# Remote-controlled ward robot

**Who and why**
- Small hospitals with isolation wards. Nurses need to see patients, talk to them and hand over light things from another room.
- The product is a wheeled service robot with two arms and a turning head.

**What it must do**
- Carry sound and video both ways, and take temperatures without touching.
- Hold 0.5 kg in each hand, in things 25 to 55 mm across.
- Hand them over 650 mm above the floor, 100 mm beyond its base.
- Turn its head 80° to each side.
- Drive at 0.4 m/s.
- Run 2.5 hours per charge at 60 W on average. The supply is 12 V.

**Where it works**
- At most 750 mm wide, 650 mm long and 1,200 mm high.
- Turns on the spot within a 1.2 m circle.
- At most 40 kg, so that two people can lift it.
- Climbs 1:12 ramps, and keeps driving when one wheel stands 10 mm higher than the others.

**People close by**
- After a stop or a power failure it stays put and keeps its arms up and its load in hand. Staff can still push an arm aside and roll the robot away.
- It notices feet and stairs before it reaches them.
- It survives a 100 N sideways pull at the wrist of a hanging arm, and a 100 N downward lean on its front about 800 mm up.

**Service**
- Batteries and electronics are changed with the robot standing.

**Volume, cost and maker**
- Ten a year. It is a middle-priced product: cost matters, but less than safe behaviour.
- The maker is a small sheet-metal and assembly workshop. There is no budget for injection moulds, and two fitters build each robot by hand.

## Design

## What the ward asks for

I plan on 30 kg, but my parts estimate comes to 33 kg, or 324 N, so that figure sets the loads. A 1:12 ramp takes 324 / 12 = 27 N, plus about 6 N of rolling drag. With the arm stretched out, the payload hangs 405 mm from the shoulder: 4.9 N x 0.405 = 2.0 N m. The arm itself adds about as much, so a shoulder needs 4 N m. The worst structural case is the sideways pull. At the wrist's lower end, 358 mm below the shoulder, it bends the shoulder shaft with 36 N m.

## A base that follows the floor

Two driven wheels, 440 mm apart, turn the robot on the spot without steering gear. The far corners then swing on a 510 mm radius.

One castor in front would always keep both drive wheels loaded. However, the tipping line would pass 96 mm from the centre of mass, which resists with 324 x 0.096 = 31 N m. The sideways pull, up to 0.48 m high, puts 39 N m about that line, so the robot would fall. Two castors on a rigid base would stand, but could unload a drive wheel on an uneven floor.

I put two castors on a beam that rocks 2° each way on a pin, between rubber buffers. One castor can stand 13 mm above the other. Once the beam is on its buffer, the robot resists a sideways pull with about 62 N m.

The drive wheels sit 135 mm behind the middle, so a push on the head from the front can lift the castors. Nylon rollers 105 mm behind the axle, 9 mm off the floor, catch the robot after about 5°. A 1:12 ramp uses about 8.6 mm of those 9.

## Wheels that hold, then let go

The ramp asks 33 N x 0.0625 m / 2 = 1.0 N m of each wheel. The worm gear motors are rated 3 N m, and at 76 rpm the 125 mm wheels give 0.5 m/s. A worm holds with the power off, so there is no separate brake. A lever on each gearbox, reached through the skirt's rear notch, frees the wheel.

Each wheel runs on its own axle in two 6002 bearings, so its load stays off the motor. The shoulders use the same turned housing, which makes four alike per robot.

## Shoulders that carry and yield

The servo that suits the elbow is rated 1.7 N m, far short of 4. I use a worm motor of 3.5 N m and a 20:48 gear pair, for 8 N m after losses. The worm holds the raised arm, but alone it would not give way to a person.

The pinion is therefore clamped between two friction washers: 2 x 0.35 x 640 N x 9.4 mm = 4.2 N m, or 10 N m at the arm. It yields to about 25 N at the claw. At that torque the teeth see 10 / 0.036 = 278 N, about 58 MPa in the C45 pinion.

In the sideways pull, the bearings stand 23 mm apart and take 36 / 0.023 = 1.6 kN each. A 6002 carries about 2.8 kN at rest. The shaft sees about 177 MPa across its keyway.

## Elbows and claws without power

Hand and payload ask 0.8 N m at the elbow. A bought one-way friction insert holds 0.96 to 1.44 N m and lets the hand rise freely. The servo, rated 1.7 N m, can still drive down against it.

A claw held shut by its servo would drop its load in a power failure. A torsion spring of 1.8 mm wire closes it instead, with 353 N mm/rad x 1.13 rad = 0.40 N m when shut and more as it opens. A vee across the palm cups round things.

## A head on a turntable

The head weighs about 2.3 kg. Reaching 45°/s in 0.3 s takes roughly 0.24 N m, and the motor with its 17:70 gears is rated 2.6. A 200 mm turntable carries the head and leaves the middle open for leads. Lugs stop it at 99° each way, beyond the 90° of travel.

## Skeleton and shell at ten a year

A welded frame of 25 mm aluminium tube is riveted to a 3 mm deck. Four 20 mm pillars carry the chest, which holds both shoulders. The 1.5 mm column could have been the structure, but seven openings for switches, meter, lamp and sockets weaken it. It stays a cover.

- **Flat and bent parts:** laser and brake, mostly 5052 aluminium, with steel for the drive brackets and castor hanger. Bends keep one thickness of inside radius on most parts.
- **Column, torso, torso cap and neck ring:** spun 3003 aluminium over simple formers. Column and torso widen towards the open end, so they slide off.
- **Dome:** vacuum-formed ABS. At about 500 mm across, printing it would mean joints.
- **Pods, cuffs and hands:** printed PETG. Grilles and arm caps are printed resin.
- **Shafts, shoulder gears and hubs:** turned, then hobbed, milled or broached.

## Power, stops and sight

Two 12 V, 9 Ah batteries hold 216 Wh by their label, but only about 160 Wh when emptied in 2.5 hours; the brief needs 60 x 2.5 = 150 Wh. They lie low in the deck, behind the side panels.

One relay feeds every motor. Its coil runs through both stop buttons and a contact in the charge socket, and only the start switch brings it back. The computer stays on.

Floor sensors in the neck, about 780 mm up, see 30° either side of straight down. That reaches 400 mm ahead of the skirt; I estimate 160 mm to stop. Side sensors cover the arms' paths.

Leads pass up the column to a tray in the chest. A grey conduit feeds each arm. Controller plugs with different wiring have different sizes.

## Building and opening it

Frame, deck and wheel drives come first, then skirt, column and torso. The chest, complete with shoulder drives and tray, drops onto the pillars' turned tips. Neck, arms and head follow. Batteries, side panels and screen go in last, because they come out first. A side panel has five screws, a battery strap two. Four more release the screen, and the boards are behind it.

## Check against the brief

- **Size:** met; 650 wide, 546 long, 1,089 mm high, within 750, 650 and 1,200.
- **Turning circle:** met with the arms down; 1.02 m. A stretched arm with a bottle across its hand sweeps more than the 1.2 m, so the controller must bar turns on the spot until both arms are down; that rule is still to be written.
- **Mass:** met on the estimate of 30 to 33 kg, against 40; to be weighed.
- **Speed:** met; 0.5 m/s against 0.4.
- **Ramp:** the torque is met, 1.0 of 3 N m. The rollers' last 0.4 mm of clearance at the ramp's foot is to be tested, as the tyres sag.
- **Uneven floor:** met; 13 mm between castors against 10, and a drive wheel 10 mm up takes 1.3° of the beam's 2°.
- **Head:** met; 90° each way against 80°.
- **Handover:** met; at 650 mm the load's centre is about 120 mm beyond the skirt, against 100.
- **Grip:** missed. I estimate 5.1 N at a friction of 0.4, against 4.9 N. That is too close for a load held over people: a stronger spring must double it, and its wire, turns, room in the palm and opening servo must be worked out. Things thinner than the brief's range may slip without power.
- **Run time:** to be tested, as is the 60 W average. The 160 Wh cover 150 only while the batteries are new, so a larger pair, with wells to fit, must be worked out.
- **Holding and yielding after a stop:** met by calculation for wheels and arms, with each clutch set on the bench: worms lock the wheels, shoulders hold 10 N m against 4, elbows at least 0.96 against 0.8; keeping the load in hand is missed, as the grip is.
- **Sideways pull:** shaft (177 of about 305 MPa), bearings (1.6 of 2.8 kN) and stability (48 of 62 N m) hold; the arm's 3 mm plate round its hub, the printed fork, the elbow servo's output and the cuff are to be tested.
- **Lean on the front:** the neck plate sees about 88 MPa of the 193 at which it yields, and the robot stays down, with 10 N m against about 52; the printed pod is to be tested.
- **Feet and stairs, sound, video, temperature:** to be tested.
- **Service standing:** met for batteries, fuses and the chest's boards; reaching the relays in the middle of the deck through the sides is to be tested.
- **Cost:** not costed; parts and fitters' hours must be priced before release.

The robot is no handhold. About 47 N on the dome from the front lifts the castors, and some 72 N, kept up, tips it over the rollers. From behind, 55 N lifts the drive wheels, and nothing catches it before the skirt's rim, at about 20°. An arm pulled sideways at shoulder height tips it at about 85 N. Patients will grab it all the same, so the wheels must stand wider, the skirt must be wider and longer, the rear rollers further back and higher, and more rollers must go ahead of the castors; how far, for what push and with what ballast, must be worked out within the brief's size, 40 kg, turning circle, ramp, uneven floor and handover. The small castors need 95 N to climb a 5 mm sill, close to what the tyres can grip, so bigger castor wheels belong in the same rework. The skirt has no contact bumper, so a touch is sensed only through motor current. A sure stop at the first touch is missed: a contact strip along the rim must stop the wheels. How far it must give while they stop, how it rounds the corners and how its leads part at the side panels must be worked out with the larger skirt.

## It can still fall on a patient

The model that follows has none of the changes I ask for above. Footing, rim and claws all hold up its release.

design.py (build123d, millimetres) builds the pieces and their assembly, and ends with product, the parts list, where each made piece names the folder of its shop programs. Its other words: bodies: what moves as one, the first standing still; joins: how the copies of a body hold; joints: a tree, each at 0 in the pose drawn; flexible: thin and springy; stops: copies that meet at the end of a range; couples: gears, screws, belts and cables; rolls: how it runs on the floor; springs: their two ends; cables: drawn only; order: each copy with the way it comes from, and how far; show: about six seconds of the product at work; set: formed after fitting; along: threaded on before the wire is fixed; yearly: how many are made in a year; spec: the ratings, loads, sizes and flows of such a product; drives: what moves each axis; tools: tool points with their payload. Part 1 of 5:

FILE: design.py
"""Hospital service robot: two driven wheels, two arms with shoulder, elbow and claw, and a turning dome. It faces -x."""

import math

from build123d import *


SHOULDER_POSE, ELBOW_POSE, HEAD_POSE = 2, 14, 2

# Sheet; the inside bend radius is one thickness
SKIN, THIN, PLATE, THICK = 1.5, 2, 3, 4
CLEAR = {2.9: 3.2, 3: 3.4, 4: 4.5, 4.2: 4.5, 5: 5.5, 6: 6.6, 8: 9}  # clearance holes
PILOT = {2.9: 2.3, 4.2: 3.3}  # holes for tapping screws
CLINCH_HOLE = {4: 5.4, 6: 8.7}
STANDOFF_HOLE = {2.5: 4.2, 3: 4.2, 4: 7.1}
INSERT_HOLE, INSERT_L, SMALL_INSERT = 5, 6, (4, 5)  # M4 and M3 heat-set inserts
COUNTERSINK, CUT_CORNER = 9.2, 1.5

# Skirt: the inside of the pyramid
RIM_Z, HIP_Z, PANEL_TOP = 40, 245, 243
SKIRT_X, SKIRT_Y = 273, 325
END_SLOPE, SIDE_SLOPE = 50, 45
NOTCH_W, NOTCH_DEEP = 210, 65
LOW_SCREW_Z, HIGH_SCREW_Z = 68, 198
# each face: azimuth, reach at the rim, slope, places of its low and its high screws along the rim
SIDE_FACE = (90, SKIRT_Y, SIDE_SLOPE, (-190, 190), (-84, 0, 84))
END_FACE = (0, SKIRT_X, END_SLOPE, (-242, 242), (-120, 0, 120))
TAB_W, FLANGE_END, PROP_ROOT, PROP_W, PROP_L, PANEL_CORNER = 24, 13, 220, 60, 66, 10
HIP_FLANGE, HIP_ENDS, RIM_LIP, RIM_ENDS, RIM_ROLL = 14, (22, 5), 10, 28, 3  # the side panels lift off the end panels' flanges
HIP_ANGLE = math.degrees(math.acos(math.cos(math.radians(END_SLOPE)) * math.cos(math.radians(SIDE_SLOPE))))

# Deck and frame
DECK_Z, DECK_X, DECK_Y = 100, 214, 256
TUBE, TUBE_WALL, TUBE_R, CROSS_L, RAIL_Y, FRONT_X = 25, 2, 1, 390, 52, -165
WHEEL_X, WHEEL_Y, WHEEL_D, WHEEL_W = 135, 220, 125, 30
MID_X = (WHEEL_X + FRONT_X) / 2
RAIL_L = WHEEL_X - FRONT_X - TUBE
FRAME_TOP = DECK_Z + PLATE + TUBE
CROSS_RIVETS, RAIL_RIVETS, RIVET_HOLE = (-120, -55, 55, 120), (-110, 110), 4.9  # drilled through the deck into the welded frame
PILLAR_D, PILLAR_X, PILLAR_THREAD, HEAD_ROOM = 20, 48, 22, 15
PILLAR_TIP_D, PILLAR_TIP_L, PILLAR_LEAD, TIP_HOLE = 10, 11, 1, 10.5  # the tips line up waist plate, torso, bulkhead and chest
PILLARS = [(x, y) for x in (-PILLAR_X, PILLAR_X) for y in (-RAIL_Y, RAIL_Y)]
UNDER_PILLARS = [(x - MID_X, 0) for x in (-PILLAR_X, PILLAR_X)]
BATTERY_L, BATTERY_W, BATTERY_H = 151, 65, 94  # 12 V 9 Ah with F2 tabs; one lies on its side in a well behind each side panel
BATTERY_X, BATTERY_Y, BATTERY_Z = -28, 193, 55
BATTERY_POSTS, CRADLE_PITCH = [(14 - BATTERY_L / 2, side * 22) for side in (-1, 1)], 190
STRAP_W, FOAM_T, FOAM_SQUEEZE, STRAP_FOAM_L, CRADLE_FOAM_L, CRADLE_FOAM_Z = 20, 6, 2, 140, 80, 82  # the foam is drawn free, into the battery that it presses
CRADLE_PLAY, EDGE_FOAM_L, EDGE_FOAM_X = FOAM_T - FOAM_SQUEEZE, 40, -22  # the well is 159 x 102, and foam all round takes up a battery that is 2 over or under size
TAB_NOTCH, TAB_NOTCH_X, TAB_NOTCH_R, TRIM_T, TRIM_LEG = (54, 11), -77, 5, 1.2, 5  # the lower tab and its lead pass a notch that is lined with edge trim
DECK_LEAD, GROMMET_HOLE = (-22, 119), 22  # a USB plug passes this grommet
TRUNK_WAY, WAY, LEAD_WAY, WIDE_WAY = 60, 70, 12, 25  # holes for the trunk's and a lead's grommet, and holes that clear a grommet's rim

# Castor beam: it rocks on a pin, so that all four wheels stay loaded with one castor 13 above the other
CASTOR_X, CASTOR_Y, CASTOR_H, CASTOR_HOLES = -190, 185, 82, (55, 42)
BEAM_X, BEAM_Z, BEAM_SWING = -150, 66, 2
BEAM_W, BEAM_T, BEAM_BEND, BEAM_PAD, BEAM_EYE = 71, 5, 7.5, (64, 74), 12
BEAM_FLANGE_L, BEAM_RELIEF_D = 220, 16  # the front flange stops short of the swivelling castors, in round reliefs; the rear one runs the whole length
BEAM_PIN_D, BEAM_PIN_L, BEAM_PLAY, BEAM_PIN_HOLES = 8, 80, 0.5, (8.03, 6.1)  # ISO 7379
HANGER_SIZE, HANGER_EAR, HANGER_SCREWS = (86, 80), 32, [(x, y) for x in (-35, 35) for y in (-31, 31)]
BUFFER_D, BUFFER_H, BUFFER_Y = 16, 8, 136

# Bearing cartridge of wheels and shoulders, measured from its flange: two 6002, DIN 472 and DIN 471 circlips
HOUSING_D, HOUSING_L, SPIGOT_D, SPIGOT_L, THROAT_D = 50, 50, 30, 3, 24
HOUSING_PCD, HOUSING_THREAD = 42, 11
BEARING_D, SHAFT_D, BEARING_W, BEARING_Z = 32, 15, 9, 14
SPACER_L, SPACER_BORE, SPACER_D, SPACER_CHAMFER = 14, 27, 31.9, 0.3
CLIP_Z = BEARING_Z + 2 * BEARING_W + SPACER_L
BORE_GROOVE, BORE_GROOVE_W, SHAFT_GROOVE, SHAFT_GROOVE_W = 33.7, 1.3, 14.3, 1.1
COLLAR_D, LEAD_IN = 20, 0.5

# Wheel drive
BRACKET_Y, BRACKET_W, BRACKET_DROP, BRACKET_FOOT = 146, 104, 32, 54
BRACKET_SCREWS = [(x, y) for x in (-38, 38) for y in (19, 41)]
# Anti-tip rollers, on the drive brackets' tails and clear of a 1:12 ramp. Pushed from the front, the robot lands on them after 5 degrees, and then rights itself with 70 N m
ROLLER_X, ROLLER_LIFT, ROLLER_D, ROLLER_W, ROLLER_EYE = 240, 9, 32, 14, 11
ROLLER_PIN_D, ROLLER_PIN_L, ROLLER_PIN_HOLE, ROLLER_PLAY = 8, 16, 6.1, 0.2  # ISO 7379
AXLE_START, AXLE_STEP, AXLE_END, AXLE_D = -2, 56, 90, 11.97
AXLE_SOCKET, AXLE_BORE, AXLE_GROOVE, HUB_L = 19.5, 10.03, 11.5, 30
WHEEL_CLIP_Z = AXLE_STEP + HUB_L + 0.3
WHEEL_KEY, MOTOR_KEY = (4, 20, 2.5, 71), (3, 14, 1.8, 5.5)  # DIN 6885 A: width, length, depth in the shaft, and place along the cartridge
MOTOR_KEY_ROOM = 0.7  # beyond the motor's key in the axle's slot, so that the bearings alone place the axle
FREEWHEEL_AT, FREEWHEEL_D, FREEWHEEL_L, FREEWHEEL_SWING = (16, -36), 8, 105, 35  # a finger or toe pulls the lever into the rear notch
# worm gear motors: gearbox length, width, height, shaft to end; motor diameter, length; shaft diameter, length; thread depth, size and places
WHEEL_MOTOR = (76, 56, 46, 28, 44, 66, 10, 21, 8, 5, [(x, y) for x in (-22, 22) for y in (-22, 22)])
ARM_MOTOR = (58, 40, 33, 18, 31.5, 52, 8, 15, 6, 4, [(x, y) for x in (-35, 13) for y in (-15, 15)])
ENCODER_L = 12

# Column and torso: spun, and wider toward the top
COLUMN_R, COLUMN_TAPER, COLUMN_H = 94, 2.3, 174.5
WAIST_Z, TORSO_R, TORSO_TAPER, TORSO_H = 420, 127, 2.7, 314
SPUN_CORNER, COLUMN_SCREW_R = 5, 48
WAIST_R, BULKHEAD_R, TORSO_SCREW_Z = 98.5, 112, 436
CAP_TOP, CAP_R, CAP_STEP, CAP_CONE, CAP_H, CAP_LIP_R, CAP_WAY = 778, 128, 18, 36, 50, 145, 168  # the lip clears the torso's rim by 1.7 a side
METER_AT, METER_SIZE, METER_CUT = (-45, 341), (62, 30), (58, 26)  # azimuth and height; width and height
ROCKER_AT, ROCKER_CUT = [(-9.5, 343), (9.5, 343)], (13, 19.2)
# round panel parts: azimuth, height, thread, head diameter, head height, depth, nut across flats
STOP_BUTTON = (0, 314, 19, 22, 5, 34, 22)
CHARGE_SOCKET = (0, 283, 20, 26, 12, 16, 23)
SERVICE_SOCKET = (0, 378, 12, 17, 9, 14, 14)
PILOT_LAMP = (-14, 378, 6, 8, 3, 14, 8)
EMERGENCY_STOP = (224, 662, 16, 20, 5, 28, 19)  # on the torso, beside the screen
MUSHROOM_D, MUSHROOM_H, MUSHROOM_TOP, MUSHROOM_STEM, MUSHROOM_TRAVEL = 40, 12, 25, 12, 4
SPEAKER_AZ, SPEAKER_Z, GRILLE_D, GRILLE_RING_D, GRILLE_PCD, GRILLE_SCREWS = 29, 640, 92, 116, 106, 12
SPEAKER_SEAT, SPEAKER_PITCH, GRILLE_RING_T = 23, 53, 2
MIC_Z, MIC_HOLE = 595, 9
BACK_RIVET_Z, BACK_RIVET_D, BLANK_AT, BLANK_HOLE, CAP_SCREW_AT = (690, 704, 718), 2.4, (-60, 700), 12, (70, 768)
SCREEN_X, SCREEN_Z, SCREEN_W, SCREEN_H, SCREEN_T = 190, 614, 116, 218, 15
SCREEN_SCREW_Y, SCREEN_SCREW_Z, HOUSING_SCREW_AZ, HOUSING_SCREW_Z = 70, 4.5, 20.5, 100
HATCH, HATCH_CORNER = (206, 112), 45  # behind the screen: every board is changed through it

# Chest and shoulder drive
CHEST_Y, CHEST_T, CHEST_W, CHEST_FOOT, CHEST_TOP = 69, 5, 120, 40, 100
CHEST_OUT, CHEST_BEND = CHEST_Y + CHEST_T, 7.5
CHEST_Z = WAIST_Z + SKIN + THIN
CHEST_WINDOW, CHEST_WINDOW_Z = (64, 120), 546
NECK_SCREWS = [(x, y) for x in (-48, 48) for y in (-90, 90)]
TRAY_X, TRAY_Z, TRAY_H = -58, 504, 184
TRAY_FLANGE, TRAY_FLANGE_Z, TRAY_SCREW_X, TRAY_SCREW_Z = 24, (512, 640), -44, (526, 622)
SHOULDER_Z, MODULE, GEAR_TEETH, PINION_TEETH, BACKLASH = 732, 1.5, 48, 20, 0.1
GEAR_CENTRES = MODULE * (GEAR_TEETH + PINION_TEETH) / 2
GEAR_GAP, GEAR_W, GEAR_HUB_D, GEAR_HUB_L = 12.5, 10, 30, 13
PINION_GAP, PINION_W, PINION_HUB_D, PINION_HUB_L = 12, 11, 24, 9.5
PINION_SOCKET, JOURNAL_D, JOURNAL_L = 14.5, 7.97, 10
CROSS_PIN_D, CROSS_PIN_L, CROSS_PIN_Z = 3, 20, 6.5  # ISO 8752; from the motor's face
# Slip clutch: two disc springs press the pinion between two friction washers with 640 N. At a friction of 0.35 and a radius of 9.4 it slips at 4.2 N m, under the
# worm gearbox's peak of 5.8. The nut is set until the arm gives at 10 N m, which is 25 N at the claw; arm and payload ask 4
CLUTCH_D, CLUTCH_SEAT, CLUTCH_FLATS, CLUTCH_PITCH, CLUTCH_THREAD_L = 12, 11.97, 10, 1, 11
FACING_T, DISC_D, DISC_T, DISCS_H, CLUTCH_NUT, SLIDE_PLAY = 1, 25, 0.9, 2.5, (21, 7.6), 0.2  # DIN 2093 B 25
BUSH_D, BUSH_L, BUSH_FLANGE, BUSH_FLANGE_T, YOKE_PITCH, YOKE_W, YOKE_GAP = 12, 8, 16, 2, 56, 20, 35
SPIGOT_SEAT, POST_D, POST_SEAT, POST_TIP_D, POST_TIP_L, POST_LEAD = 30.05, 14, 8, 7.97, 4.5, 0.3  # bored and reamed seats set the gears' centres
PIN_R, PIN_D, PIN_L, PIN_HOLE, PIN_SLOT, PIN_SWEEP = 29, 5, 30, 4.97, 6.4, 62
SHOULDER_RANGE, PIN_LOWEST = (-10, 90), 45  # the switches trip at about -12 and 102, the pin stops at -18 and 108
SWITCH_SIZE, LIMIT_PITCH, LIMIT_GAP = (26, 10, 5), 11, 1.2  # a switch at each end of the slot looks at the pin
SEAT_D, SHAFT_SEAT, SHAFT_NOTCH = 14, 13.98, 18
ARM_KEY_W, ARM_KEY_DEEP, ARM_KEYWAY_TO, GEAR_KEY_L, HUB_KEY_L = 5, 3, 9.3, 20, 32  # DIN 6885 A
HUB_Y, HUB_D, HUB_FLANGE_D, HUB_FLANGE_T, HUB_PCD, HUB_PILOT, HUB_SCREWS = 153, 30, 68, 8, 56, 24, (20, 38)
FELT_T = 10  # a dust wiper, drawn free: the hub squeezes it by a fifth on the cap's lip, and below the lip it only lies on the torso

# Arm: y runs outward from the spar's inner face, z from the shoulder axis
ARM_Y, ARM_HALF, ARM_THICK, ARM_CHAMFER = 208, 65, 90, 20
ARM_TOP, ARM_CREASE, ARM_KINK, COVER_END, CUFF_END = 82, 51, 23, -197, -238
ROOF_HALF, SPAR_CORNER = 52, 14  # the roof's corner swings 26 under the dome's rim
COVER_EDGE, COVER_R, SPAR_FLANGE, SPAR_HALF = 24, 3, 32, 54
SPAR_SCREWS = [(x, z) for x in (-35, 35) for z in (66, -218)]
CONDUIT_Z, TERMINAL_Z = 42, -90
WALL, LIP, LIP_GAP = 3.2, 8, 0.3
PAD_SIZE = (28, 85, 4)
# Elbow: the fork's floor keeps 1 from the round tongue at every angle, and its cheeks and front keep 17 from the cuff, so that no gap closes on a finger
UPPER_ARM, TONGUE_HALF, TONGUE_R, TONGUE_START, ELBOW_SEAT, TONGUE_END = 277, 13.5, 26, 16, 28, 63
FORK_GAP, FORK_PLAY, FORK_LIPS = 1, 0.5, (-17, -10)  # round the tongue and beside it; the floor's front and rear edge
# Elbow brake: a one-way torque insert is the fork's second bearing. It lets the hand rise freely and holds it with 0.96 to 1.44 N m, between the 0.8 that hand and
# payload ask and the servo's 1.7. Its shaft slides in a steel anchor, so that it puts no end load on fork or servo
BRAKE_D, BRAKE_L, BRAKE_SEAT, BRAKE_FLANGE, BRAKE_PITCH = 16, 10, 16.03, (34, 9, 2), 26
BRAKE_SHAFT, BRAKE_FLATS, ANCHOR_SIZE, ANCHOR_CORNER, ANCHOR_GLUE = 8, 6, (36, 16), 3, 0.1
CHEEK_IN, CHEEK_T, CHEEK_OUT, CHEEK_R, WRIST_BACK, WRIST_END = 6, 5, 71, 22, 28, -55  # wrist and hand: z runs from the elbow axis
CLAW_Z, CLAW_SEAT, HOLDER_HALF, HOLDER_Y, HOLDER_END = -62, 2, 14, 33, -81
PALM_FRONT, PALM_BACK, FINGER_T, COVER_T = -17, 14.5, 4, 3
PALM = [(-2, 10), (-27, -45), (-32, -125), (-28, -150), (-10, -152), (1, -142), (50, WRIST_END - 3.5), (50, WRIST_END - 0.3), (CHEEK_IN - 0.5, WRIST_END - 0.3), (CHEEK_IN - 0.5, 10)]
PALM_ROOM = [(2, 4), (-24, -46), (-26, -96), (20, -96), (33.5, -81.5), (45, -59), (45, WRIST_END), (CHEEK_IN, WRIST_END), (CHEEK_IN, 4)]
FINGER = [(-24, -78), (-27, -125), (-25, -148), (-8, -148), (-2, -139), (31, -81), (31, -78)]
PALM_COVER = [(0, 3), (-23.5, -45.5), (-24.2, WRIST_END), (5, WRIST_END), (5, 3)]
PALM_SCREWS, PALM_SCREW_Z, COVER_SCREWS = (16, 26), -77, [(0, -10), (-16, -41)]
GRIP_AT, GRIP_SIZE, GRIP_PROUD, CLAW_OPEN = (-15, -136), (16, 20, 2), 0.5, 55
# A vee across the palm cups round things: its padded flank lies within 7 degrees of the finger on a 65 bottle. Thin things are pinched at its lip
VEE_LIP, VEE_FLANK, VEE_SLOPES = -144.5, 22, (40, 25)
# Claw spring: it shuts the finger with 0.4 N m, 0.69 on that bottle and 0.74 wide open, and holds 0.5 kg in every pose down to a friction of 0.4
SPRING_WIRE, SPRING_R, SPRING_TURNS, SPRING_PITCH, SPRING_WIND = 1.8, 11.6, 4.125, 1.9, 65
SPRING_Z, SPRING_LEGS, SPRING_LEAN, SPRING_LUG_D, SPRING_LUG_AT = 11.1, (20, 18), 4.3, 5, 15

# Standard servo with a 25-tooth disc horn
SERVO_L, SERVO_W, SERVO_AXIS, SERVO_UP, SERVO_DOWN, SERVO_EARS, SERVO_EAR_T = 40.4, 20, 10.1, 10, 26.7, 54.5, 2.5
SERVO_HOLES = [(SERVO_AXIS - SERVO_L / 2 + x, y) for x in (-24.75, 24.75) for y in (-5, 5)]
SERVO_PILOT_L, SERVO_LEAD_ROOM = 8, 2.5  # the flat lead leaves at the output's end and runs back under the case
HORN_TOP, HORN_D, HORN_T, HORN_PCD = 17, 20, 3, 14

# Neck
NECK_Z, NECK_R, NECK_RING_H, NECK_RING_BORE, NECK_CORNER = CAP_TOP + PLATE, 138, 22, 178, 6
RING_SCREW_AZ, RING_SCREW_Z, HEAD_PLUG_AT = (30, 55, 80), 786, (0, -177)
NOSE_X, NOSE_HALF, NOSE_LOW, NOSE_TOP, NOSE_TONGUE = 266, 56, 768, 846, 236
NOSE_SCREWS = [(x, y) for x in (-226, -156) for y in (-42, 42)]
NOSE_CAMERA_Z, NOSE_RANGER_Z = 826, 794
TAIL_X, TAIL_HALF, TAIL_LOW, TAIL_TOP, TAIL_TONGUE, TAIL_RANGER_Z = 212, 38, 764, 802, 180, 785
TAIL_SCREWS = [(166, -24), (166, 24)]
POD_WAY_R, POD_WAY_Z, CONDUIT_AT = 112, 789, (-38, 107)
POD_NOTCH, RING_NOTCH, RING_NOTCH_R = 12, (24, 16), 6  # open below: pods and ring go on over the leads
FLOOR_SENSOR_X = (-222, 170)
SIDE_SENSOR, SIDE_SENSOR_DIP, NOSE_SIDE_AT, TAIL_SIDE_AT = (14, 16), 35, (-250, 787), (190, 782)  # diameter and length; below level; x and z in the pods' sides
# Head drive
TURNTABLE_D, TURNTABLE_BORE, TURNTABLE_T, OUTER_PCD, INNER_PCD = 200, 152, 9, 188, 164
TURNTABLE_Z = NECK_Z + NECK_RING_H
PAN_MODULE, RING_TEETH, PAN_TEETH, RING_D, RING_W, RING_BACKLASH = 2, 70, 17, 175, 10, 0.4
RING_PILOT, RING_PILOT_L, PAN_SEAT = 151.9, 2, 12.03  # the gear is piloted in the turntable, the motor in the neck plate
PAN_X = -PAN_MODULE * (RING_TEETH - PAN_TEETH) / 2
PAN_OFFSET, PAN_PCD, PAN_SHAFT, PAN_SCREWS = 7, 31, 6, (210, 270, 330)
PAN_HUB_Z, PAN_HUB_D, PAN_HUB_L, PAN_W, PAN_FLAT = 7.5, 16, 7, 10.5, 0.5
HOME_R, HOME_AZ, HOME_WAY, MAGNET_D, MAGNET_HOLE, MAGNET_T = 80, 20, (50, -20), 6, 6.1, 8
DRUM_D, LUG_AZ, LUG_W, STOP_L = 176, 75, 10, 10  # two lugs meet a sleeve at 99 degrees each way
# hobbed wheels: module, teeth, width, hub diameter and length, bore, set screw
SHOULDER_GEAR = (MODULE, GEAR_TEETH, GEAR_W, GEAR_HUB_D, GEAR_HUB_L, SEAT_D, 6)
PAN_PINION = (PAN_MODULE, PAN_TEETH, PAN_W, PAN_HUB_D, PAN_HUB_L, PAN_SHAFT + 0.02, 3)

# Dome: the cap of a truncated icosahedron. Facets: tilt from the top, and distance from the ball's centre in edges
DOME_Z, DOME_EDGE, DOME_WALL, DOME_FILLET, HEAD_PLATE_Z = 855, 102, 2.1, 5, 856
DOME_SINK = 0.425 * DOME_EDGE
CROWN, HEXAGON, PENTAGON, HALF_HEXAGON = (0, 2.327), (37.4, 2.267), (63.4, 2.327), (79.2, 2.267)
DOME_TAB_W, DOME_TAB_L, DOME_SCREW = 24, 28, 17
TOP_CAP_X, TOP_CAP_D, TOP_CAP_H, TOP_CAP_PCD = -35, 72, 40, 58
HOOD_UP, HOOD_D, HOOD_T, HOOD_SIZE, HOOD_PCD = 14, 98, 9, (40, 36, 38), 76
HOOD_DIMPLE_D, HOOD_DIMPLE_Z, HOOD_WAY = 14, 24, 4.5
FACE_CAMERA_D, FACE_CAMERA_L, FACE_TILT, FACE_Z, FACE_OUT = 14, 20, 25, 17, 22  # at arm's length it sees a seated and a standing face
THERMOMETER_D, THERMOMETER_L, THERMOMETER_AT = 10, 16, (-14, 0, -5)  # beside the face camera, and on the same face
EYE_AZ, EYE_UP, EYE_SIZE, EYE_SCREWS = 144, 22, (96, 66, 6), [(x, y) for x in (-40, 40) for y in (-25, 25)]
DOME_WAY = 20  # a USB plug passes

# Electrics: length, width and height of each module; each stands on two ears, EAR beyond its ends
EAR, EAR_T = 5, 3
BRIDGE_SIZE, BRIDGE_AT = (50, 50, 40), (92, 105)
FUSE_SIZE, FUSE_AT, HOLDER_SIZE, HOLDER_AT = (84, 46, 30), (-92, 92), (30, 14, 22), (-142, 150)
RELAY_SIZE, RELAY_AT, GUARD_SIZE, GUARD_AT = (30, 30, 32), (28, 85), (44, 30, 18), (28, 124)
HOLD_SIZE, HOLD_AT = (24, 16, 26), (78, 14)
CONVERTER_SIZE, CONVERTER_AT, LOGIC_FUSE_SIZE, LOGIC_FUSE_AT = (43, 32, 20), (28, -124), (44, 30, 22), (28, -85)
HUB_SIZE, HUB_AT, TERMINAL_SIZE = (90, 30, 14), (-46, 0), (40, 20, 16)
COMPUTER_MIDDLE, COMPUTER_SIZE, COMPUTER_HOLES = (10, 543), (85, 56), [(x, y) for x in (-39, 19) for y in (-24.5, 24.5)]
BOARD_Z, BOARD_SIZE, BOARD_T, BOARD_HOLES = 631, (112, 110), 1.6, [(x, y) for x in (-51, 51) for y in (-50, 50)]
BOARD_STANDOFF, COMPUTER_STANDOFF, COMPUTER_T = 10, 8, 1.4
HAT_X, HAT_L, HAT_STANDOFF, HEADER_Y, HEADER_SIZE, HEADER_BASE = -10, 65, 12, 24.5, (51, 5, 8.5), 2.5  # Raspberry Pi HAT
HAT_NOTCH = (44, 12)  # in the sensor board, over the amplifier's sockets
SENSOR_PLUGS = {name: (HAT_X + x, y) for y, row in ((13, ("rear right", "rear ranger", "rear floor", "rear left")), (-8, ("front right", "front floor", "front ranger", "front left")))
                for x, name in zip((-22, -10, 10, 22), row)}
# plugs: tongue and body, each as width, thickness and length
PLUG_SIZES = {"USB plug": ((12, 4.5, 9), (15.5, 7.6, 20)), "Network plug": ((11.7, 8, 13), (13, 11, 20)), "Power plug": ((8.3, 2.5, 6), (12, 6.5, 20)), "Video plug": ((5.9, 2.3, 6), (11, 6.5, 22))}
PLUG_GRIP = 0.04  # the sockets' springs are drawn into the tongues
USB_Y, USB_Z, NETWORK_AT, POWER_X, VIDEO_X = (-19, -1), (5.2, 13.2), (18, 9), -31.3, -3
PLUGS = {"supply": (0, -47), "wheel": (28, -47), "shoulder": (49, -16), "limits": (49, 6), "arm": (49, 26), "pan": (-30, 47), "home": (30, 47)}  # the other side's plugs mirror these
CAMERA_PITCH, FLOOR_PITCH, RANGER_PITCH, RANGER_EYES = 21, 20, 54, 26
SCREEN_BORDER, EYE_BORDER = 6, 9

LOW, HIGH = (Align.CENTER, Align.CENTER, Align.MIN), (Align.CENTER, Align.CENTER, Align.MAX)
FROM_EDGE = (Align.CENTER, Align.MIN)
UPRIGHT = Plane((0, 0, 0), (-1, 0, 0), (0, 1, 0)).location  # a sheet that faces +y


def sin(angle):
    return math.sin(math.radians(angle))


def cos(angle):
    return math.cos(math.radians(angle))


def tan(angle):
    return math.tan(math.radians(angle))


def polar(r, azimuth, z=0):
    return Vector(r * cos(azimuth), r * sin(azimuth), z)


def ring_of(pcd, count, start=0):
    return [tuple(polar(pcd / 2, start + k * 360 / count))[:2] for k in range(count)]


def facing(at, way, x_dir=None):
    return (Plane(at, x_dir, way) if x_dir else Plane(origin=at, z_dir=way)).location


def slanted(azimuth, tilt, at):
    """A frame on a sloping face: x level, y up the slope, z out of the face."""
    return facing(at, polar(sin(tilt), azimuth, cos(tilt)), polar(1, azimuth + 90))


def on_column(azimuth, z):
    return slanted(azimuth, 90 + COLUMN_TAPER, polar(COLUMN_R + (z - HIP_Z) * tan(COLUMN_TAPER), azimuth, z))


def torso_radius(z):
    return TORSO_R + (z - WAIST_Z) * tan(TORSO_TAPER)


def on_torso(azimuth, z):
    return slanted(azimuth, 90 + TORSO_TAPER, polar(torso_radius(z), azimuth, z))


def on_dome(azimuth, facet, inset=0):
    tilt, reach = facet
    return slanted(azimuth, tilt, polar(sin(tilt), azimuth, cos(tilt)) * (reach * DOME_EDGE - inset) - Vector(0, 0, DOME_SINK))


def on_skirt(face, turn=0):
    azimuth, reach, slope = face[:3]
    return slanted(azimuth + turn, slope, polar(reach, azimuth + turn, RIM_Z))


def skirt_reach(face, z):
    return face[1] - (z - RIM_Z) / tan(face[2])


def up_slope(face, z):
    return (z - RIM_Z) / sin(face[2])


def spots(frame, points, z=0, flip=False):
    """Frames at points of a face; flipped, they look the other way."""
    return [frame * Pos(x, y, z) * Rot(180 * flip, 0, 0) for x, y in points]


def ears(size):
    return [(side * (size[0] / 2 + EAR), 0) for side in (-1, 1)]


def pair(pitch):
    return [(-pitch / 2, 0), (pitch / 2, 0)]


def drill(frames, d, depth):
    """Holes that go down from each frame, or from each point of the XY plane."""
    with Locations(*frames):
        with Locations((0, 0, 1)):
            Cylinder(d / 2, depth + 1, align=HIGH, mode=Mode.SUBTRACT)


def pierce(points, d):
    """Round holes in the sketch."""
    with Locations(*points):
        Circle(d / 2, mode=Mode.SUBTRACT)


def pierce_flatted(d, flats):
    """A hole in the sketch that slides on a shaft with two flats."""
    add(Circle((d + SLIDE_PLAY) / 2, mode=Mode.PRIVATE) & Rectangle(2 * d, flats + SLIDE_PLAY, mode=Mode.PRIVATE), mode=Mode.SUBTRACT)


def turned(profile, mode=Mode.ADD):
    """Revolves a profile of (radius, z) about z."""
    revolve(Face(Wire.make_polygon([(r, 0, z) for r, z in profile])), Axis.Z, mode=mode)


def keyway(r, wide, long, deep, z):
    """Cuts a seat for a round-ended key into the +x side of a shaft."""
    with BuildSketch(key_plane(r, deep, z)) as seat:
        SlotOverall(long, wide)
    extrude(seat.sketch, deep + 1, mode=Mode.SUBTRACT)


def key_plane(r, deep, z):
    return Plane((r - deep, 0, z), (0, 0, 1), (1, 0, 0))


def edge(azimuth, reach, along=0):
    """The start of a bend on a sheet's underside: x along the bend, y outward."""
    across = polar(1, azimuth - 90)
    return Plane(polar(reach, azimuth) + across * along, across, (0, 0, 1))


def setback(t, angle, r=None):
    return (t + (r or t)) * tan(abs(angle) / 2)


def flange_plane(start, t, angle, r=None):
    pivot = t + (r or t) if angle > 0 else -(r or t)
    return Plane(start.location * Pos(0, 0, pivot) * Rot(angle, 0, 0) * Pos(0, 0, -pivot))


def bend(start, wide, t, angle, r=None):
    """Adds a bend (up, if positive), and gives the plane in which its flange is sketched."""
    pivot = start.from_local_coords((0, 0, t + (r or t) if angle > 0 else -(r or t)))
    section = Face(Wire.make_polygon([start.from_local_coords((x * wide / 2, 0, z)) for x, z in ((-1, 0), (1, 0), (1, t), (-1, t))]))
    revolve(section, Axis(pivot, start.x_dir * math.copysign(1, angle)), abs(angle))
    return flange_plane(start, t, angle, r)


def gear_outline(module, teeth, thinned, tip=1.0, root=1.25):
    """Involute teeth of 20 degrees, the first one on +x."""
    pitch = module * teeth / 2
    base, low, high = pitch * cos(20), pitch - root * module, pitch + tip * module

    def half_angle(r):
        roll = math.acos(min(base / r, 1))
        return math.degrees((math.pi * module / 2 - thinned) / (2 * pitch) + tan(20) - math.radians(20) - math.tan(roll) + roll)

    start, edges = max(base, low), []
    for k in range(teeth):
        at = lambda r, side, step=0: polar(r, (k + step) * 360 / teeth + side * half_angle(r))
        for side in (-1, 1):
            edges.append(Edge.make_three_point_arc(at(start, side), at((start + high) / 2, side), at(high, side)))
            if start > low:
                edges.append(Edge.make_line(at(low, side), at(start, side)))
        edges += [Edge.make_line(at(high, -1), at(high, 1)), Edge.make_line(at(low, 1), at(low, -1, 1))]
    return Face(Wire(edges))


def chamfered(z, half, inner, outer, corner):
    """The corners of an arm's section, with its two outer edges chamfered."""
    return [(x, y, z) for x, y in ((-half, inner), (half, inner), (half, outer - corner), (half - corner, outer), (corner - half, outer), (-half, outer - corner))]


def arm_section(z, inset=0, inner=PLATE):
    return chamfered(z, ARM_HALF - inset, inner, ARM_THICK - inset, ARM_CHAMFER - inset * (1 - tan(22.5)))


def face_of(points):
    return Face(Wire.make_polygon(points))


# Frames that place holes and the things that go into them
GRILLES = [on_torso(side * SPEAKER_AZ, SPEAKER_Z) for side in (-1, 1)]
SCREEN = facing((-SCREEN_X, 0, SCREEN_Z), (-1, 0, 0), (0, -1, 0))
HUB_SET_SCREWS = [facing((HUB_D / 2, 0, z), (1, 0, 0)) for z in HUB_SCREWS]
RING_WAYS = [facing(polar(NECK_R, azimuth, NECK_RING_H - 3), polar(1, azimuth), (0, 0, 1)) for azimuth in (0, 180)]
RING_SCREWS = [slanted(side * azimuth, 90, polar(NECK_R, side * azimuth, TURNTABLE_Z - RING_SCREW_Z)) for side in (-1, 1) for azimuth in RING_SCREW_AZ]
CAP_SCREWS = [slanted(side * CAP_SCREW_AT[0], 90, polar(CAP_R, side * CAP_SCREW_AT[0], CAP_TOP - CAP_SCREW_AT[1])) for side in (-1, 1)]
BACK_RIVETS = [on_torso(0, z) for z in BACK_RIVET_Z]
MUSHROOM = on_torso(*EMERGENCY_STOP[:2])
PAN_MOTOR = Location((PAN_X, 0, 0), (0, 0, 90))
PAN_HOLES = [tuple((PAN_MOTOR * Pos(polar(PAN_PCD / 2, a) - Vector(0, PAN_OFFSET))).position)[:2] for a in PAN_SCREWS]
MAGNET_SEAT = Pos(polar(HOME_R, HOME_AZ, RING_W))  # the turntable shuts the magnet in
HOME_SWITCH = Pos(polar(HOME_R, HOME_AZ)) * Rot(0, 0, HOME_AZ + 90)
NECK_WAYS = [(-POD_WAY_R, 0), (POD_WAY_R, 0), CONDUIT_AT, (CONDUIT_AT[0], -CONDUIT_AT[1])]
ELBOW_SERVO = facing((0, ELBOW_SEAT, 0), (0, -1, 0), (0, 0, -1))
CLAW_SERVO = facing((0, CLAW_SEAT, CLAW_Z), (0, -1, 0), (0, 0, -1))
TOP_CAP = on_dome(0, CROWN) * Pos(0, -TOP_CAP_X, 0)
FACE_CAMERA = Pos(0, 0, FACE_Z) * Rot(FACE_TILT - 90, 0, 0) * Pos(0, 0, FACE_OUT)
THERMOMETER = FACE_CAMERA * Pos(THERMOMETER_AT)
ANTENNA = on_dome(0, CROWN, DOME_WALL) * Pos(0, TOP_CAP_X, 0) * Rot(180, 0, 0)  # under the dome's crown
HOOD = on_dome(0, HEXAGON) * Pos(0, HOOD_UP, 0)
HOOD_SCREWS = ring_of(HOOD_PCD, 3, 90)
HOOD_CAMERA = facing((0, WALL - HOOD_SIZE[1] / 2, HOOD_SIZE[2] / 2 + 2), (0, -1, 0), (1, 0, 0))
EYES = [on_dome(side * EYE_AZ, HEXAGON) * Pos(0, EYE_UP, 0) for side in (-1, 1)]
NOSE_SENSORS = [facing((WALL - NOSE_X, 0, z - NECK_Z), (-1, 0, 0), (0, -1, 0)) for z in (NOSE_CAMERA_Z, NOSE_RANGER_Z)]
NOSE_SIDES, TAIL_SIDES = ([slanted(90 * side, 90 + SIDE_SENSOR_DIP, (x, side * half, z - NECK_Z)) * Pos(0, 0, 2) for side in (-1, 1)]
                          for (x, z), half in ((NOSE_SIDE_AT, NOSE_HALF), (TAIL_SIDE_AT, TAIL_HALF)))
TAIL_SENSOR = facing((TAIL_X - WALL, 0, TAIL_RANGER_Z - NECK_Z), (1, 0, 0), (0, 1, 0))
FLOOR_SENSORS = [facing((x, 0, 0), (0, 0, -1), (0, 1, 0)) for x in FLOOR_SENSOR_X]
DECK_MODULES = [(name, Location((x, side * y, 0), (0, 0, turn)), size) for side in (-1, 1)
                for name, (x, y), turn, size in (("Wheel bridge", BRIDGE_AT, 90, BRIDGE_SIZE), ("Fuse block", FUSE_AT, 0, FUSE_SIZE), ("Battery fuse", HOLDER_AT, 90, HOLDER_SIZE))]
DECK_MODULES += [("Motor relay", Pos(RELAY_AT), RELAY_SIZE), ("Hold relay", Pos(HOLD_AT), HOLD_SIZE), ("Battery guard", Pos(GUARD_AT), GUARD_SIZE),
                 ("Logic converter", Pos(CONVERTER_AT), CONVERTER_SIZE), ("Logic fuse block", Pos(LOGIC_FUSE_AT), LOGIC_FUSE_SIZE)]
BEAM_EYES = [facing((side * BEAM_W / 2, 0, BEAM_Z - CASTOR_H), (side, 0, 0)) for side in (1, -1)]
LIMITS = [Rot(0, 0, 90 + side * PIN_SWEEP) * Pos(-PIN_R - PIN_D / 2 - LIMIT_GAP - SWITCH_SIZE[0] / 2, 0) for side in (-1, 1)]
YOKE = Pos(0, -GEAR_CENTRES)
HATCH_AT = on_torso(180, SCREEN_Z) * Rot(0, 0, 90)
HOUSING_SCREWS = [on_torso(180 + side * HOUSING_SCREW_AZ, SCREEN_Z + up * HOUSING_SCREW_Z) for side in (-1, 1) for up in (-1, 1)]


def grille_screws(azimuth):
    return [on_torso(azimuth + math.degrees(math.asin(x / torso_radius(SPEAKER_Z + y))), SPEAKER_Z + y) for x, y in ring_of(GRILLE_PCD, GRILLE_SCREWS, 180 / GRILLE_SCREWS)]


def screen_screws(out=0):
    """On the screen's sides, seen from the middle of its back."""
    return [facing((side * (SCREEN_W / 2 + out), y, SCREEN_SCREW_Z), (side, 0, 0)) for side in (-1, 1) for y in (-SCREEN_SCREW_Y, SCREEN_SCREW_Y)]


def skirt_bend(face, z, t, turn, along=0):
    """Where a sheet whose top lies at z bends down to lie under a skirt panel."""
    return edge(face[0] + turn, skirt_reach(face, z) - setback(t, face[2]), along)


def dome_apothem(facet, z):
    tilt, reach = facet
    return (reach * DOME_EDGE - DOME_WALL - (z - DOME_Z + DOME_SINK) * cos(tilt)) / sin(tilt)


DOME_TAB_ANGLE = 180 - HALF_HEXAGON[0]
DOME_TAB_R = dome_apothem(HALF_HEXAGON, HEAD_PLATE_Z) - setback(THIN, DOME_TAB_ANGLE)
DOME_TABS = [flange_plane(edge(72 * k, DOME_TAB_R), THIN, DOME_TAB_ANGLE).location * Pos(0, DOME_SCREW, 0) for k in range(5)]
DOME_SCREWS = [Pos(0, 0, HEAD_PLATE_Z - DOME_Z) * tab * Rot(180, 0, 0) * Pos(0, 0, DOME_WALL) for tab in DOME_TABS]


# ---------------------------------------------------------------- Base


def make_cross_tube():
    with BuildPart() as tube:
        with BuildSketch(Plane.YZ):
            RectangleRounded(TUBE, TUBE, TUBE_R)
            Rectangle(TUBE - 2 * TUBE_WALL, TUBE - 2 * TUBE_WALL, mode=Mode.SUBTRACT)
        extrude(amount=CROSS_L / 2, both=True)
        drill(spots(Pos(), [(x, 0) for x in CROSS_RIVETS], -TUBE / 2, True), RIVET_HOLE, TUBE_WALL + 1)
    return tube.part


def make_frame_rail():
    with BuildPart() as rail:
        with BuildSketch(Plane.YZ):
            RectangleRounded(TUBE, TUBE, TUBE_R)
            Rectangle(TUBE - 2 * TUBE_WALL, TUBE - 2 * TUBE_WALL, mode=Mode.SUBTRACT)
        extrude(amount=RAIL_L / 2, both=True)
        drill(spots(Pos(), [(x, 0) for x in RAIL_RIVETS], -TUBE / 2, True), RIVET_HOLE, TUBE_WALL + 1)
        drill(spots(Pos(), UNDER_PILLARS, -TUBE / 2, True), HEAD_ROOM, TUBE_WALL + 1)  # the pillar's screw bears on the top wall
        drill(spots(Pos(), UNDER_PILLARS, TUBE / 2), CLEAR[8], TUBE_WALL + 1)
    return rail.part


def deck_rivets():
    return [(x, y) for x in (FRONT_X, WHEEL_X) for y in CROSS_RIVETS] + [(MID_X + x, y) for x in RAIL_RIVETS for y in (-RAIL_Y, RAIL_Y)]


def castor_bolts(side):
    """Seen from the middle of the beam."""
    return [(CASTOR_X - BEAM_X + x * CASTOR_HOLES[1] / 2, side * CASTOR_Y + y * CASTOR_HOLES[0] / 2) for x in (-1, 1) for y in (-1, 1)]


def cradle_screws(side):
    return [(BATTERY_X + x, side * BATTERY_Y) for x, _ in pair(CRADLE_PITCH)]


def bracket_bolts(side):
    return [(WHEEL_X + x, side * (BRACKET_Y + y)) for x, y in BRACKET_SCREWS]


def well_edge(side, x, way=-1):
    """On the inboard or, with way 1, the outboard edge of a battery's well, with y into the deck."""
    return Location((x, side * (BATTERY_Y + way * (BATTERY_H / 2 + CRADLE_PLAY)), 0), (0, 0, 90 - 90 * side * way))


def module_holes(modules):
    return [spot for *_, frame, size in modules for spot in spots(frame, ears(size))]


CRADLE_FLOOR = BATTERY_L / 2 + CRADLE_PLAY - THIN


def make_deck():
    top = DECK_Z + PLATE
    with BuildPart() as deck:
        with BuildSketch():
            Rectangle(2 * DECK_X, 2 * DECK_Y)
            with PolarLocations(SKIRT_X - NOTCH_DEEP + 15, 2):
                Circle(22, mode=Mode.SUBTRACT)  # clears the notch liners
            with Locations((WHEEL_X, -WHEEL_Y), (WHEEL_X, WHEEL_Y)):
                RectangleRounded(110, WHEEL_W + 8, 5, mode=Mode.SUBTRACT)
            pierce(deck_rivets(), RIVET_HOLE)
            pierce(PILLARS, HEAD_ROOM)
            pierce(spots(Pos(BEAM_X, 0), HANGER_SCREWS), CLINCH_HOLE[6])
            pierce(module_holes(DECK_MODULES), 3)
            for side in (-1, 1):
                with Locations((BATTERY_X, side * BATTERY_Y)):
                    RectangleRounded(2 * (CRADLE_FLOOR + 3 * THIN), BATTERY_H + 2 * CRADLE_PLAY, CUT_CORNER, mode=Mode.SUBTRACT)
                with Locations(well_edge(side, TAB_NOTCH_X)):
                    RectangleRounded(TAB_NOTCH[0], 2 * TAB_NOTCH[1], TAB_NOTCH_R, mode=Mode.SUBTRACT)
                pierce(cradle_screws(side), CLINCH_HOLE[4])
                pierce(bracket_bolts(side), CLINCH_HOLE[6])
                pierce([(DECK_LEAD[0], side * DECK_LEAD[1])], GROMMET_HOLE)
        extrude(amount=PLATE)
        for face in (SIDE_FACE, END_FACE):  # eight tabs carry the skirt
            screw = up_slope(face, top) - up_slope(face, LOW_SCREW_Z) - setback(PLATE, face[2])
            for start in [skirt_bend(face, top, PLATE, turn, along) for turn in (0, 180) for along in face[3]]:
                with BuildSketch(start):
                    Rectangle(TAB_W, 8, align=(Align.CENTER, Align.MAX))
                extrude(amount=PLATE)
                with BuildSketch(bend(start, TAB_W, PLATE, -face[2])) as tab:
                    Rectangle(TAB_W, screw + FLANGE_END, align=FROM_EDGE)
                    fillet(tab.vertices().group_by(Axis.Y)[-1], 4)
                    pierce([(0, screw)], CLINCH_HOLE[4])
                extrude(amount=PLATE)
        for start in [skirt_bend(SIDE_FACE, top, PLATE, turn) for turn in (0, 180)]:  # a prop spans each well, and backs the side panel against a kick
            with BuildSketch(start):
                Rectangle(PROP_ROOT, 8, align=(Align.CENTER, Align.MAX))
            extrude(amount=PLATE)
            with BuildSketch(bend(start, PROP_ROOT, PLATE, -SIDE_SLOPE)) as prop:
                Polygon((-PROP_ROOT / 2, 0), (PROP_ROOT / 2, 0), (PROP_ROOT / 2, TAB_W), (PROP_W / 2, PROP_L), (-PROP_W / 2, PROP_L), (-PROP_ROOT / 2, TAB_W), align=None)
                fillet(prop.vertices().group_by(Axis.Y)[-1], 4)
            extrude(amount=PLATE)
    return deck.part

def make_battery_cradle():  # it hangs in the deck's well by its flanges
    wall = DECK_Z + PLATE - BATTERY_Z - 2 * THIN
    with BuildPart() as cradle:
        with BuildSketch():
            Rectangle(2 * CRADLE_FLOOR, BATTERY_H - 2)
        extrude(amount=THIN)
        for azimuth in (0, 180):
            side = bend(edge(azimuth, CRADLE_FLOOR), BATTERY_H - 2, THIN, 90)
            with BuildSketch(side):
                Rectangle(BATTERY_H - 2, wall, align=FROM_EDGE)
            extrude(amount=THIN)
            with BuildSketch(bend(side.shift_origin(side.from_local_coords((0, wall))), BATTERY_H - 2, THIN, -90)):
                Rectangle(BATTERY_H - 2, 20, align=FROM_EDGE)
            extrude(amount=THIN)
        drill(spots(Pos(), pair(CRADLE_PITCH), wall + 4 * THIN), CLEAR[4], THIN)
    return cradle.part


def make_battery_strap():
    top, leg = BATTERY_L / 2 + 2, BATTERY_Z + BATTERY_W + FOAM_T - FOAM_SQUEEZE - DECK_Z - PLATE - THIN - 3 * SKIN
    with BuildPart() as strap:
        with BuildSketch():
            Rectangle(2 * top, STRAP_W)
        extrude(amount=SKIN)
        for azimuth in (0, 180):
            side = bend(edge(azimuth, top), STRAP_W, SKIN, -90)
            with BuildSketch(side):
                Rectangle(STRAP_W, leg, align=FROM_EDGE)
            extrude(amount=SKIN)
            with BuildSketch(bend(side.shift_origin(side.from_local_coords((0, leg))), STRAP_W, SKIN, 90)):
                Rectangle(STRAP_W, 20, align=FROM_EDGE)
            extrude(amount=SKIN)
        drill(spots(Pos(), pair(CRADLE_PITCH), -leg - 2 * SKIN), CLEAR[4], SKIN)
    return strap.part


def make_castor_beam():  # z = 0 on the castors' plates
    flat, flanged = BEAM_W / 2 - BEAM_T - BEAM_BEND, BEAM_FLANGE_L / 2
    front = CASTOR_X - BEAM_X - BEAM_PAD[0] / 2
    inner, outer = (CASTOR_Y + y * BEAM_PAD[1] / 2 for y in (-1, 1))
    half = [(flat, outer), (front, outer), (front, inner), (-flat, flanged + BEAM_RELIEF_D)]
    with BuildPart() as beam:
        with BuildSketch() as web:
            Polygon(*half, *[(x, -y) for x, y in reversed(half)], align=None)
            fillet(web.vertices().group_by(Axis.X)[0], 6)
            pierce([(-flat, side * (flanged + BEAM_RELIEF_D / 2)) for side in SIDES], BEAM_RELIEF_D)
            pierce(castor_bolts(-1) + castor_bolts(1), CLINCH_HOLE[6])
        extrude(amount=BEAM_T)
        for azimuth, long in ((0, 2 * outer), (180, BEAM_FLANGE_L)):
            with BuildSketch(bend(edge(azimuth, flat), long, BEAM_T, -90, BEAM_BEND)) as flange:
                Rectangle(long, CASTOR_H - BEAM_Z - BEAM_BEND + BEAM_EYE, align=FROM_EDGE)
                fillet(flange.vertices().group_by(Axis.Y)[-1], 6)
            extrude(amount=BEAM_T)
        drill(BEAM_EYES[:1], BUSH_D, BEAM_W + 1)
    return beam.part


HANGER_GAP = BEAM_W + 2 * BUSH_FLANGE_T + BEAM_PLAY


def make_beam_hanger():  # z = 0 on the face that looks down
    flat, drop = HANGER_GAP / 2 - THICK, DECK_Z - 2 * THICK - BEAM_Z
    with BuildPart() as hanger:
        with BuildSketch():
            RectangleRounded(*HANGER_SIZE, 6)
            with PolarLocations(flat, 2):
                Rectangle(20, HANGER_EAR, align=(Align.MIN, Align.CENTER), mode=Mode.SUBTRACT)
                with Locations(*[(-THICK / 2, side * (HANGER_EAR + THICK) / 2) for side in (-1, 1)]):
                    Rectangle(20, THICK, align=(Align.MIN, Align.CENTER), mode=Mode.SUBTRACT)  # bend reliefs
            pierce(HANGER_SCREWS, CLEAR[6])
        extrude(amount=THICK)
        for azimuth, hole in zip((0, 180), BEAM_PIN_HOLES):  # the pin's shoulder passes the rear ear, and seats on the front one
            with BuildSketch(bend(edge(azimuth, flat), HANGER_EAR, THICK, -90)) as ear:
                Rectangle(HANGER_EAR, drop + BEAM_EYE, align=FROM_EDGE)
                fillet(ear.vertices().group_by(Axis.Y)[-1], 10)
                pierce([(0, drop)], hole)
            extrude(amount=THICK)
    return hanger.part


def roller_eye(side):
    """Seen from the wheel's axle, on either bracket."""
    return side * (WHEEL_X - ROLLER_X), ROLLER_LIFT + (ROLLER_D - WHEEL_D) / 2


def make_right_drive_bracket():  # about the axle, with the motor at -z and the roller's tail at -x
    top, half, (x, y) = DECK_Z - WHEEL_D / 2 - 2 * THICK, BRACKET_W / 2, roller_eye(1)
    with BuildPart() as bracket:
        with BuildSketch() as web:
            Polygon((half, top), (-half, top), (-half, top - 2 * THICK), (x - ROLLER_EYE, y + ROLLER_EYE), (x - ROLLER_EYE, y - ROLLER_EYE), (x + ROLLER_EYE, y - ROLLER_EYE),
                    (-half, -BRACKET_DROP), (half, -BRACKET_DROP), align=None)
            chamfer(web.vertices().sort_by_distance((half, -BRACKET_DROP))[0], 20)
            fillet(web.vertices().group_by(Axis.X)[0], ROLLER_EYE)
            pierce([(0, 0)], SPIGOT_D + 0.3)
            pierce(WHEEL_MOTOR[-1], CLEAR[5])
            pierce([(x, y)], ROLLER_PIN_HOLE)
        extrude(amount=THICK)
        with BuildSketch(bend(edge(90, top), BRACKET_W, THICK, 90)):
            Rectangle(BRACKET_W, BRACKET_FOOT - THICK, align=FROM_EDGE)
            pierce([(x, y - THICK) for x, y in BRACKET_SCREWS], CLEAR[6])
        extrude(amount=THICK)
        with Locations(*spots(Pos(), ring_of(HOUSING_PCD, 4), 0, True)):
            CounterSinkHole(CLEAR[4] / 2, COUNTERSINK / 2, THICK, 90)
    return bracket.part


def make_left_drive_bracket():
    return mirror(make_right_drive_bracket(), Plane.YZ)


def make_bearing_housing():
    outer, seat, c = HOUSING_D / 2, BEARING_D / 2, LEAD_IN
    with BuildPart() as housing:
        turned([(THROAT_D / 2, -SPIGOT_L), (SPIGOT_D / 2 - c, -SPIGOT_L), (SPIGOT_D / 2, c - SPIGOT_L), (SPIGOT_D / 2, 0), (outer - c, 0), (outer, c),
                (outer, HOUSING_L - c), (outer - c, HOUSING_L), (seat + c, HOUSING_L), (seat, HOUSING_L - c), (seat, BEARING_Z), (THROAT_D / 2, BEARING_Z)])
        with Locations((0, 0, CLIP_Z)):
            Cylinder(BORE_GROOVE / 2, BORE_GROOVE_W, align=LOW, mode=Mode.SUBTRACT)
        drill(spots(Pos(), ring_of(HOUSING_PCD, 4, 45), 0, True), 4, HOUSING_THREAD)
    return housing.part


def make_bearing_spacer():
    with BuildPart() as spacer:
        Cylinder(SPACER_D / 2, SPACER_L, align=LOW)
        chamfer(spacer.edges().filter_by(GeomType.CIRCLE), SPACER_CHAMFER)
        Hole(SPACER_BORE / 2)
    return spacer.part


def circlip_groove(d=SHAFT_GROOVE, z=CLIP_Z):
    turned([(d / 2, z), (d, z), (d, z + SHAFT_GROOVE_W), (d / 2, z + SHAFT_GROOVE_W)], Mode.SUBTRACT)


AXLE_SLOT = (MOTOR_KEY[0], MOTOR_KEY[1] + 4, COLLAR_D / 2 - 4.5, MOTOR_KEY[3] - 2 + MOTOR_KEY_ROOM)  # through the collar's wall and open at its end, for the motor's key


def make_wheel_axle():
    collar, seat, end, socket, c = COLLAR_D / 2, SHAFT_D / 2, AXLE_D / 2, AXLE_BORE / 2, LEAD_IN
    with BuildPart() as axle:
        turned([(0, AXLE_START + AXLE_SOCKET), (socket, AXLE_START + AXLE_SOCKET), (socket, AXLE_START + c), (socket + c, AXLE_START), (collar, AXLE_START), (collar, BEARING_Z), (seat, BEARING_Z),
                (seat, AXLE_STEP - c), (seat - c, AXLE_STEP), (end, AXLE_STEP), (end, AXLE_END - c), (end - c, AXLE_END), (0, AXLE_END)])
        circlip_groove()
        circlip_groove(AXLE_GROOVE, WHEEL_CLIP_Z)
        keyway(end, *WHEEL_KEY)
        keyway(collar, *AXLE_SLOT)
    return axle.part


def hip_lean(face, other):
    """The angle between a panel's rim and its hip."""
    return math.degrees(math.atan2(tan(other[2]), sin(face[2])))


def panel_outline(face, other, inset=0):
    """From the right end of the rim, counter-clockwise; inset is taken off the hips."""
    lean, high = hip_lean(face, other), up_slope(face, PANEL_TOP)
    low, top = (other[1] - y / tan(lean) - inset / sin(lean) for y in (RIM_ROLL, high))
    return [(low, RIM_ROLL), (top, high), (-top, high), (-low, RIM_ROLL)]


def rim_lip(face, start, end):
    """The rim is turned under, so that no cut edge meets an ankle."""
    with BuildSketch(bend(edge(270, -RIM_ROLL, -(start + end) / 2), abs(end - start), SKIN, face[2] - 180)) as lip:
        Rectangle(abs(end - start), RIM_LIP, align=FROM_EDGE)
    extrude(lip.sketch, SKIN)


def panel_screws(face):
    return [(x, up_slope(face, LOW_SCREW_Z)) for x in face[3]], [(x, up_slope(face, HIGH_SCREW_Z)) for x in face[4]]


def make_side_panel():
    with BuildPart() as panel:
        with BuildSketch() as flat:
            Polygon(*panel_outline(SIDE_FACE, END_FACE), align=None)
            fillet(flat.vertices().group_by(Axis.Y)[0], PANEL_CORNER)
            pierce(sum(panel_screws(SIDE_FACE), []), CLEAR[4])
        extrude(amount=SKIN)
        rim_lip(SIDE_FACE, RIM_ENDS - SKIRT_X, SKIRT_X - RIM_ENDS)
    return panel.part


def make_end_panel():
    corners = panel_outline(END_FACE, SIDE_FACE, SKIN / tan(HIP_ANGLE) + setback(SKIN, HIP_ANGLE))
    low, high = (Vector(corner) for corner in corners[:2])
    way = (high - low).normalized()
    low, high = low + way * HIP_ENDS[0], high - way * HIP_ENDS[1]
    half, middle = (high - low).length / 2, (low + high) / 2
    with BuildPart() as panel:
        with BuildSketch() as flat:
            Polygon(*corners, align=None)
            fillet(flat.vertices().group_by(Axis.Y)[0], PANEL_CORNER)
            Polygon((-NOTCH_W / 2, 0), (NOTCH_W / 2, 0), (0, NOTCH_DEEP / cos(END_SLOPE)), align=None, mode=Mode.SUBTRACT)
            pierce(sum(panel_screws(END_FACE), []), CLEAR[4])
        extrude(amount=SKIN)
        for side in (-1, 1):
            hip = Plane((side * middle.X, middle.Y, 0), (-way.X, -side * way.Y, 0), (0, 0, 1))
            with BuildSketch(bend(hip, 2 * half, SKIN, -HIP_ANGLE)) as flange:
                Rectangle(2 * half, HIP_FLANGE, align=FROM_EDGE)
                fillet(flange.vertices().group_by(Axis.Y)[-1], 4)
            extrude(amount=SKIN)
            rim_lip(END_FACE, side * (NOTCH_W / 2 + RIM_ENDS / 2), side * (SKIRT_Y - RIM_ENDS))
    return panel.part


NOTCH_HALF_ANGLE = math.degrees(math.atan2(NOTCH_W / 2, NOTCH_DEEP))
NOTCH_SETBACK = SKIN * tan(90 - NOTCH_HALF_ANGLE)


def make_notch_liner():
    long, rise = NOTCH_DEEP / cos(NOTCH_HALF_ANGLE) - NOTCH_SETBACK, cos(NOTCH_HALF_ANGLE) * tan(END_SLOPE)
    high, tip = long * rise, 3
    with BuildPart() as liner:
        with BuildSketch():
            Polygon((0, 0), (long - tip, 0), (long - tip, tip * rise), (0, high), align=None)
        extrude(amount=SKIN)
        with BuildSketch(bend(edge(180, 0, high / 2), high, SKIN, 180 - 2 * NOTCH_HALF_ANGLE)):
            Polygon((-high / 2, 0), (high / 2, 0), (tip * rise - high / 2, long - tip), (-high / 2, long - tip), align=None)
        extrude(amount=SKIN)
    return liner.part


def make_skirt_crown():
    half_x, half_y = (skirt_reach(face, HIP_Z) - setback(THIN, face[2]) for face in (END_FACE, SIDE_FACE))
    with BuildPart() as crown:
        with BuildSketch():
            Rectangle(2 * half_x, 2 * half_y)
            pierce([(0, 0)], TRUNK_WAY)
            pierce(PILLARS, PILLAR_D + 1)
            pierce(ring_of(2 * COLUMN_SCREW_R, 4), CLINCH_HOLE[4])
        extrude(amount=THIN)
        for face, half in ((SIDE_FACE, half_x - HIP_FLANGE - 3), (END_FACE, half_y - 5)):
            screw = up_slope(face, HIP_Z) - up_slope(face, HIGH_SCREW_Z) - setback(THIN, face[2])
            flare, long = max(half, face[4][-1] + 18), screw + FLANGE_END
            for turn in (0, 180):
                with BuildSketch(bend(skirt_bend(face, HIP_Z, THIN, turn), 2 * half, THIN, -face[2])):
                    Polygon((-half, 0), (half, 0), (flare, long), (-flare, long), align=None)
                    pierce([(x, screw) for x in face[4]], CLINCH_HOLE[4])
                extrude(amount=THIN)
    return crown.part


PILLAR_L = WAIST_Z - PLATE - FRAME_TOP


def make_pillar():
    body, tip, end, c = PILLAR_D / 2, PILLAR_TIP_D / 2, PILLAR_L + PILLAR_TIP_L, PILLAR_LEAD
    with BuildPart() as pillar:
        turned([(0, 0), (body - c, 0), (body, c), (body, PILLAR_L - c), (body - c, PILLAR_L), (tip, PILLAR_L), (tip, end - c), (tip - c, end), (0, end)])
        drill([Rot(180, 0, 0)], 8, PILLAR_THREAD)
        drill([Pos(0, 0, end)], 6, PILLAR_THREAD)
    return pillar.part


# ---------------------------------------------------------------- Column and torso


def cup(radius, taper, high, inset, corner=SPUN_CORNER):
    """Half the section of a spun cup that stands on z = 0, inset from its outside."""
    side = lambda z: radius + z * tan(taper) - inset / cos(taper)
    outline = face_of([(0, 0, inset), (side(inset), 0, inset), (side(high), 0, high), (0, 0, high)])
    return outline.fillet_2d(corner - inset, [v for v in outline.vertices() if v.X > 1 and v.Z < high - 1])


def make_column():
    floor = Pos(0, 0, -HIP_Z)
    with BuildPart() as column:
        revolve(cup(COLUMN_R, COLUMN_TAPER, COLUMN_H, 0), Axis.Z)
        revolve(cup(COLUMN_R, COLUMN_TAPER, COLUMN_H, SKIN), Axis.Z, mode=Mode.SUBTRACT)
        drill([(0, 0, SKIN)], WAY, SKIN)
        drill(spots(Pos(), PILLARS, SKIN), PILLAR_D + 1, SKIN)
        drill(spots(Pos(), ring_of(2 * COLUMN_SCREW_R, 4), SKIN), CLEAR[4], SKIN)
        for azimuth, z, thread, *_ in (STOP_BUTTON, CHARGE_SOCKET, SERVICE_SOCKET, PILOT_LAMP):
            drill([floor * on_column(azimuth, z)], panel_hole(thread), 4)
        for at, size in [(METER_AT, METER_CUT), *((at, ROCKER_CUT) for at in ROCKER_AT)]:
            with BuildSketch(Plane(floor * on_column(*at))):
                RectangleRounded(*size, CUT_CORNER)
            extrude(amount=8, both=True, mode=Mode.SUBTRACT)
    return column.part


def panel_hole(thread):
    return thread + (0.5 if thread > 16 else 0.2)


def make_waist_plate():  # centres the top of the column
    with BuildPart() as plate:
        with BuildSketch():
            Circle(WAIST_R)
            pierce([(0, 0)], WAY)
            pierce(PILLARS, TIP_HOLE)
        extrude(amount=PLATE)
    return plate.part
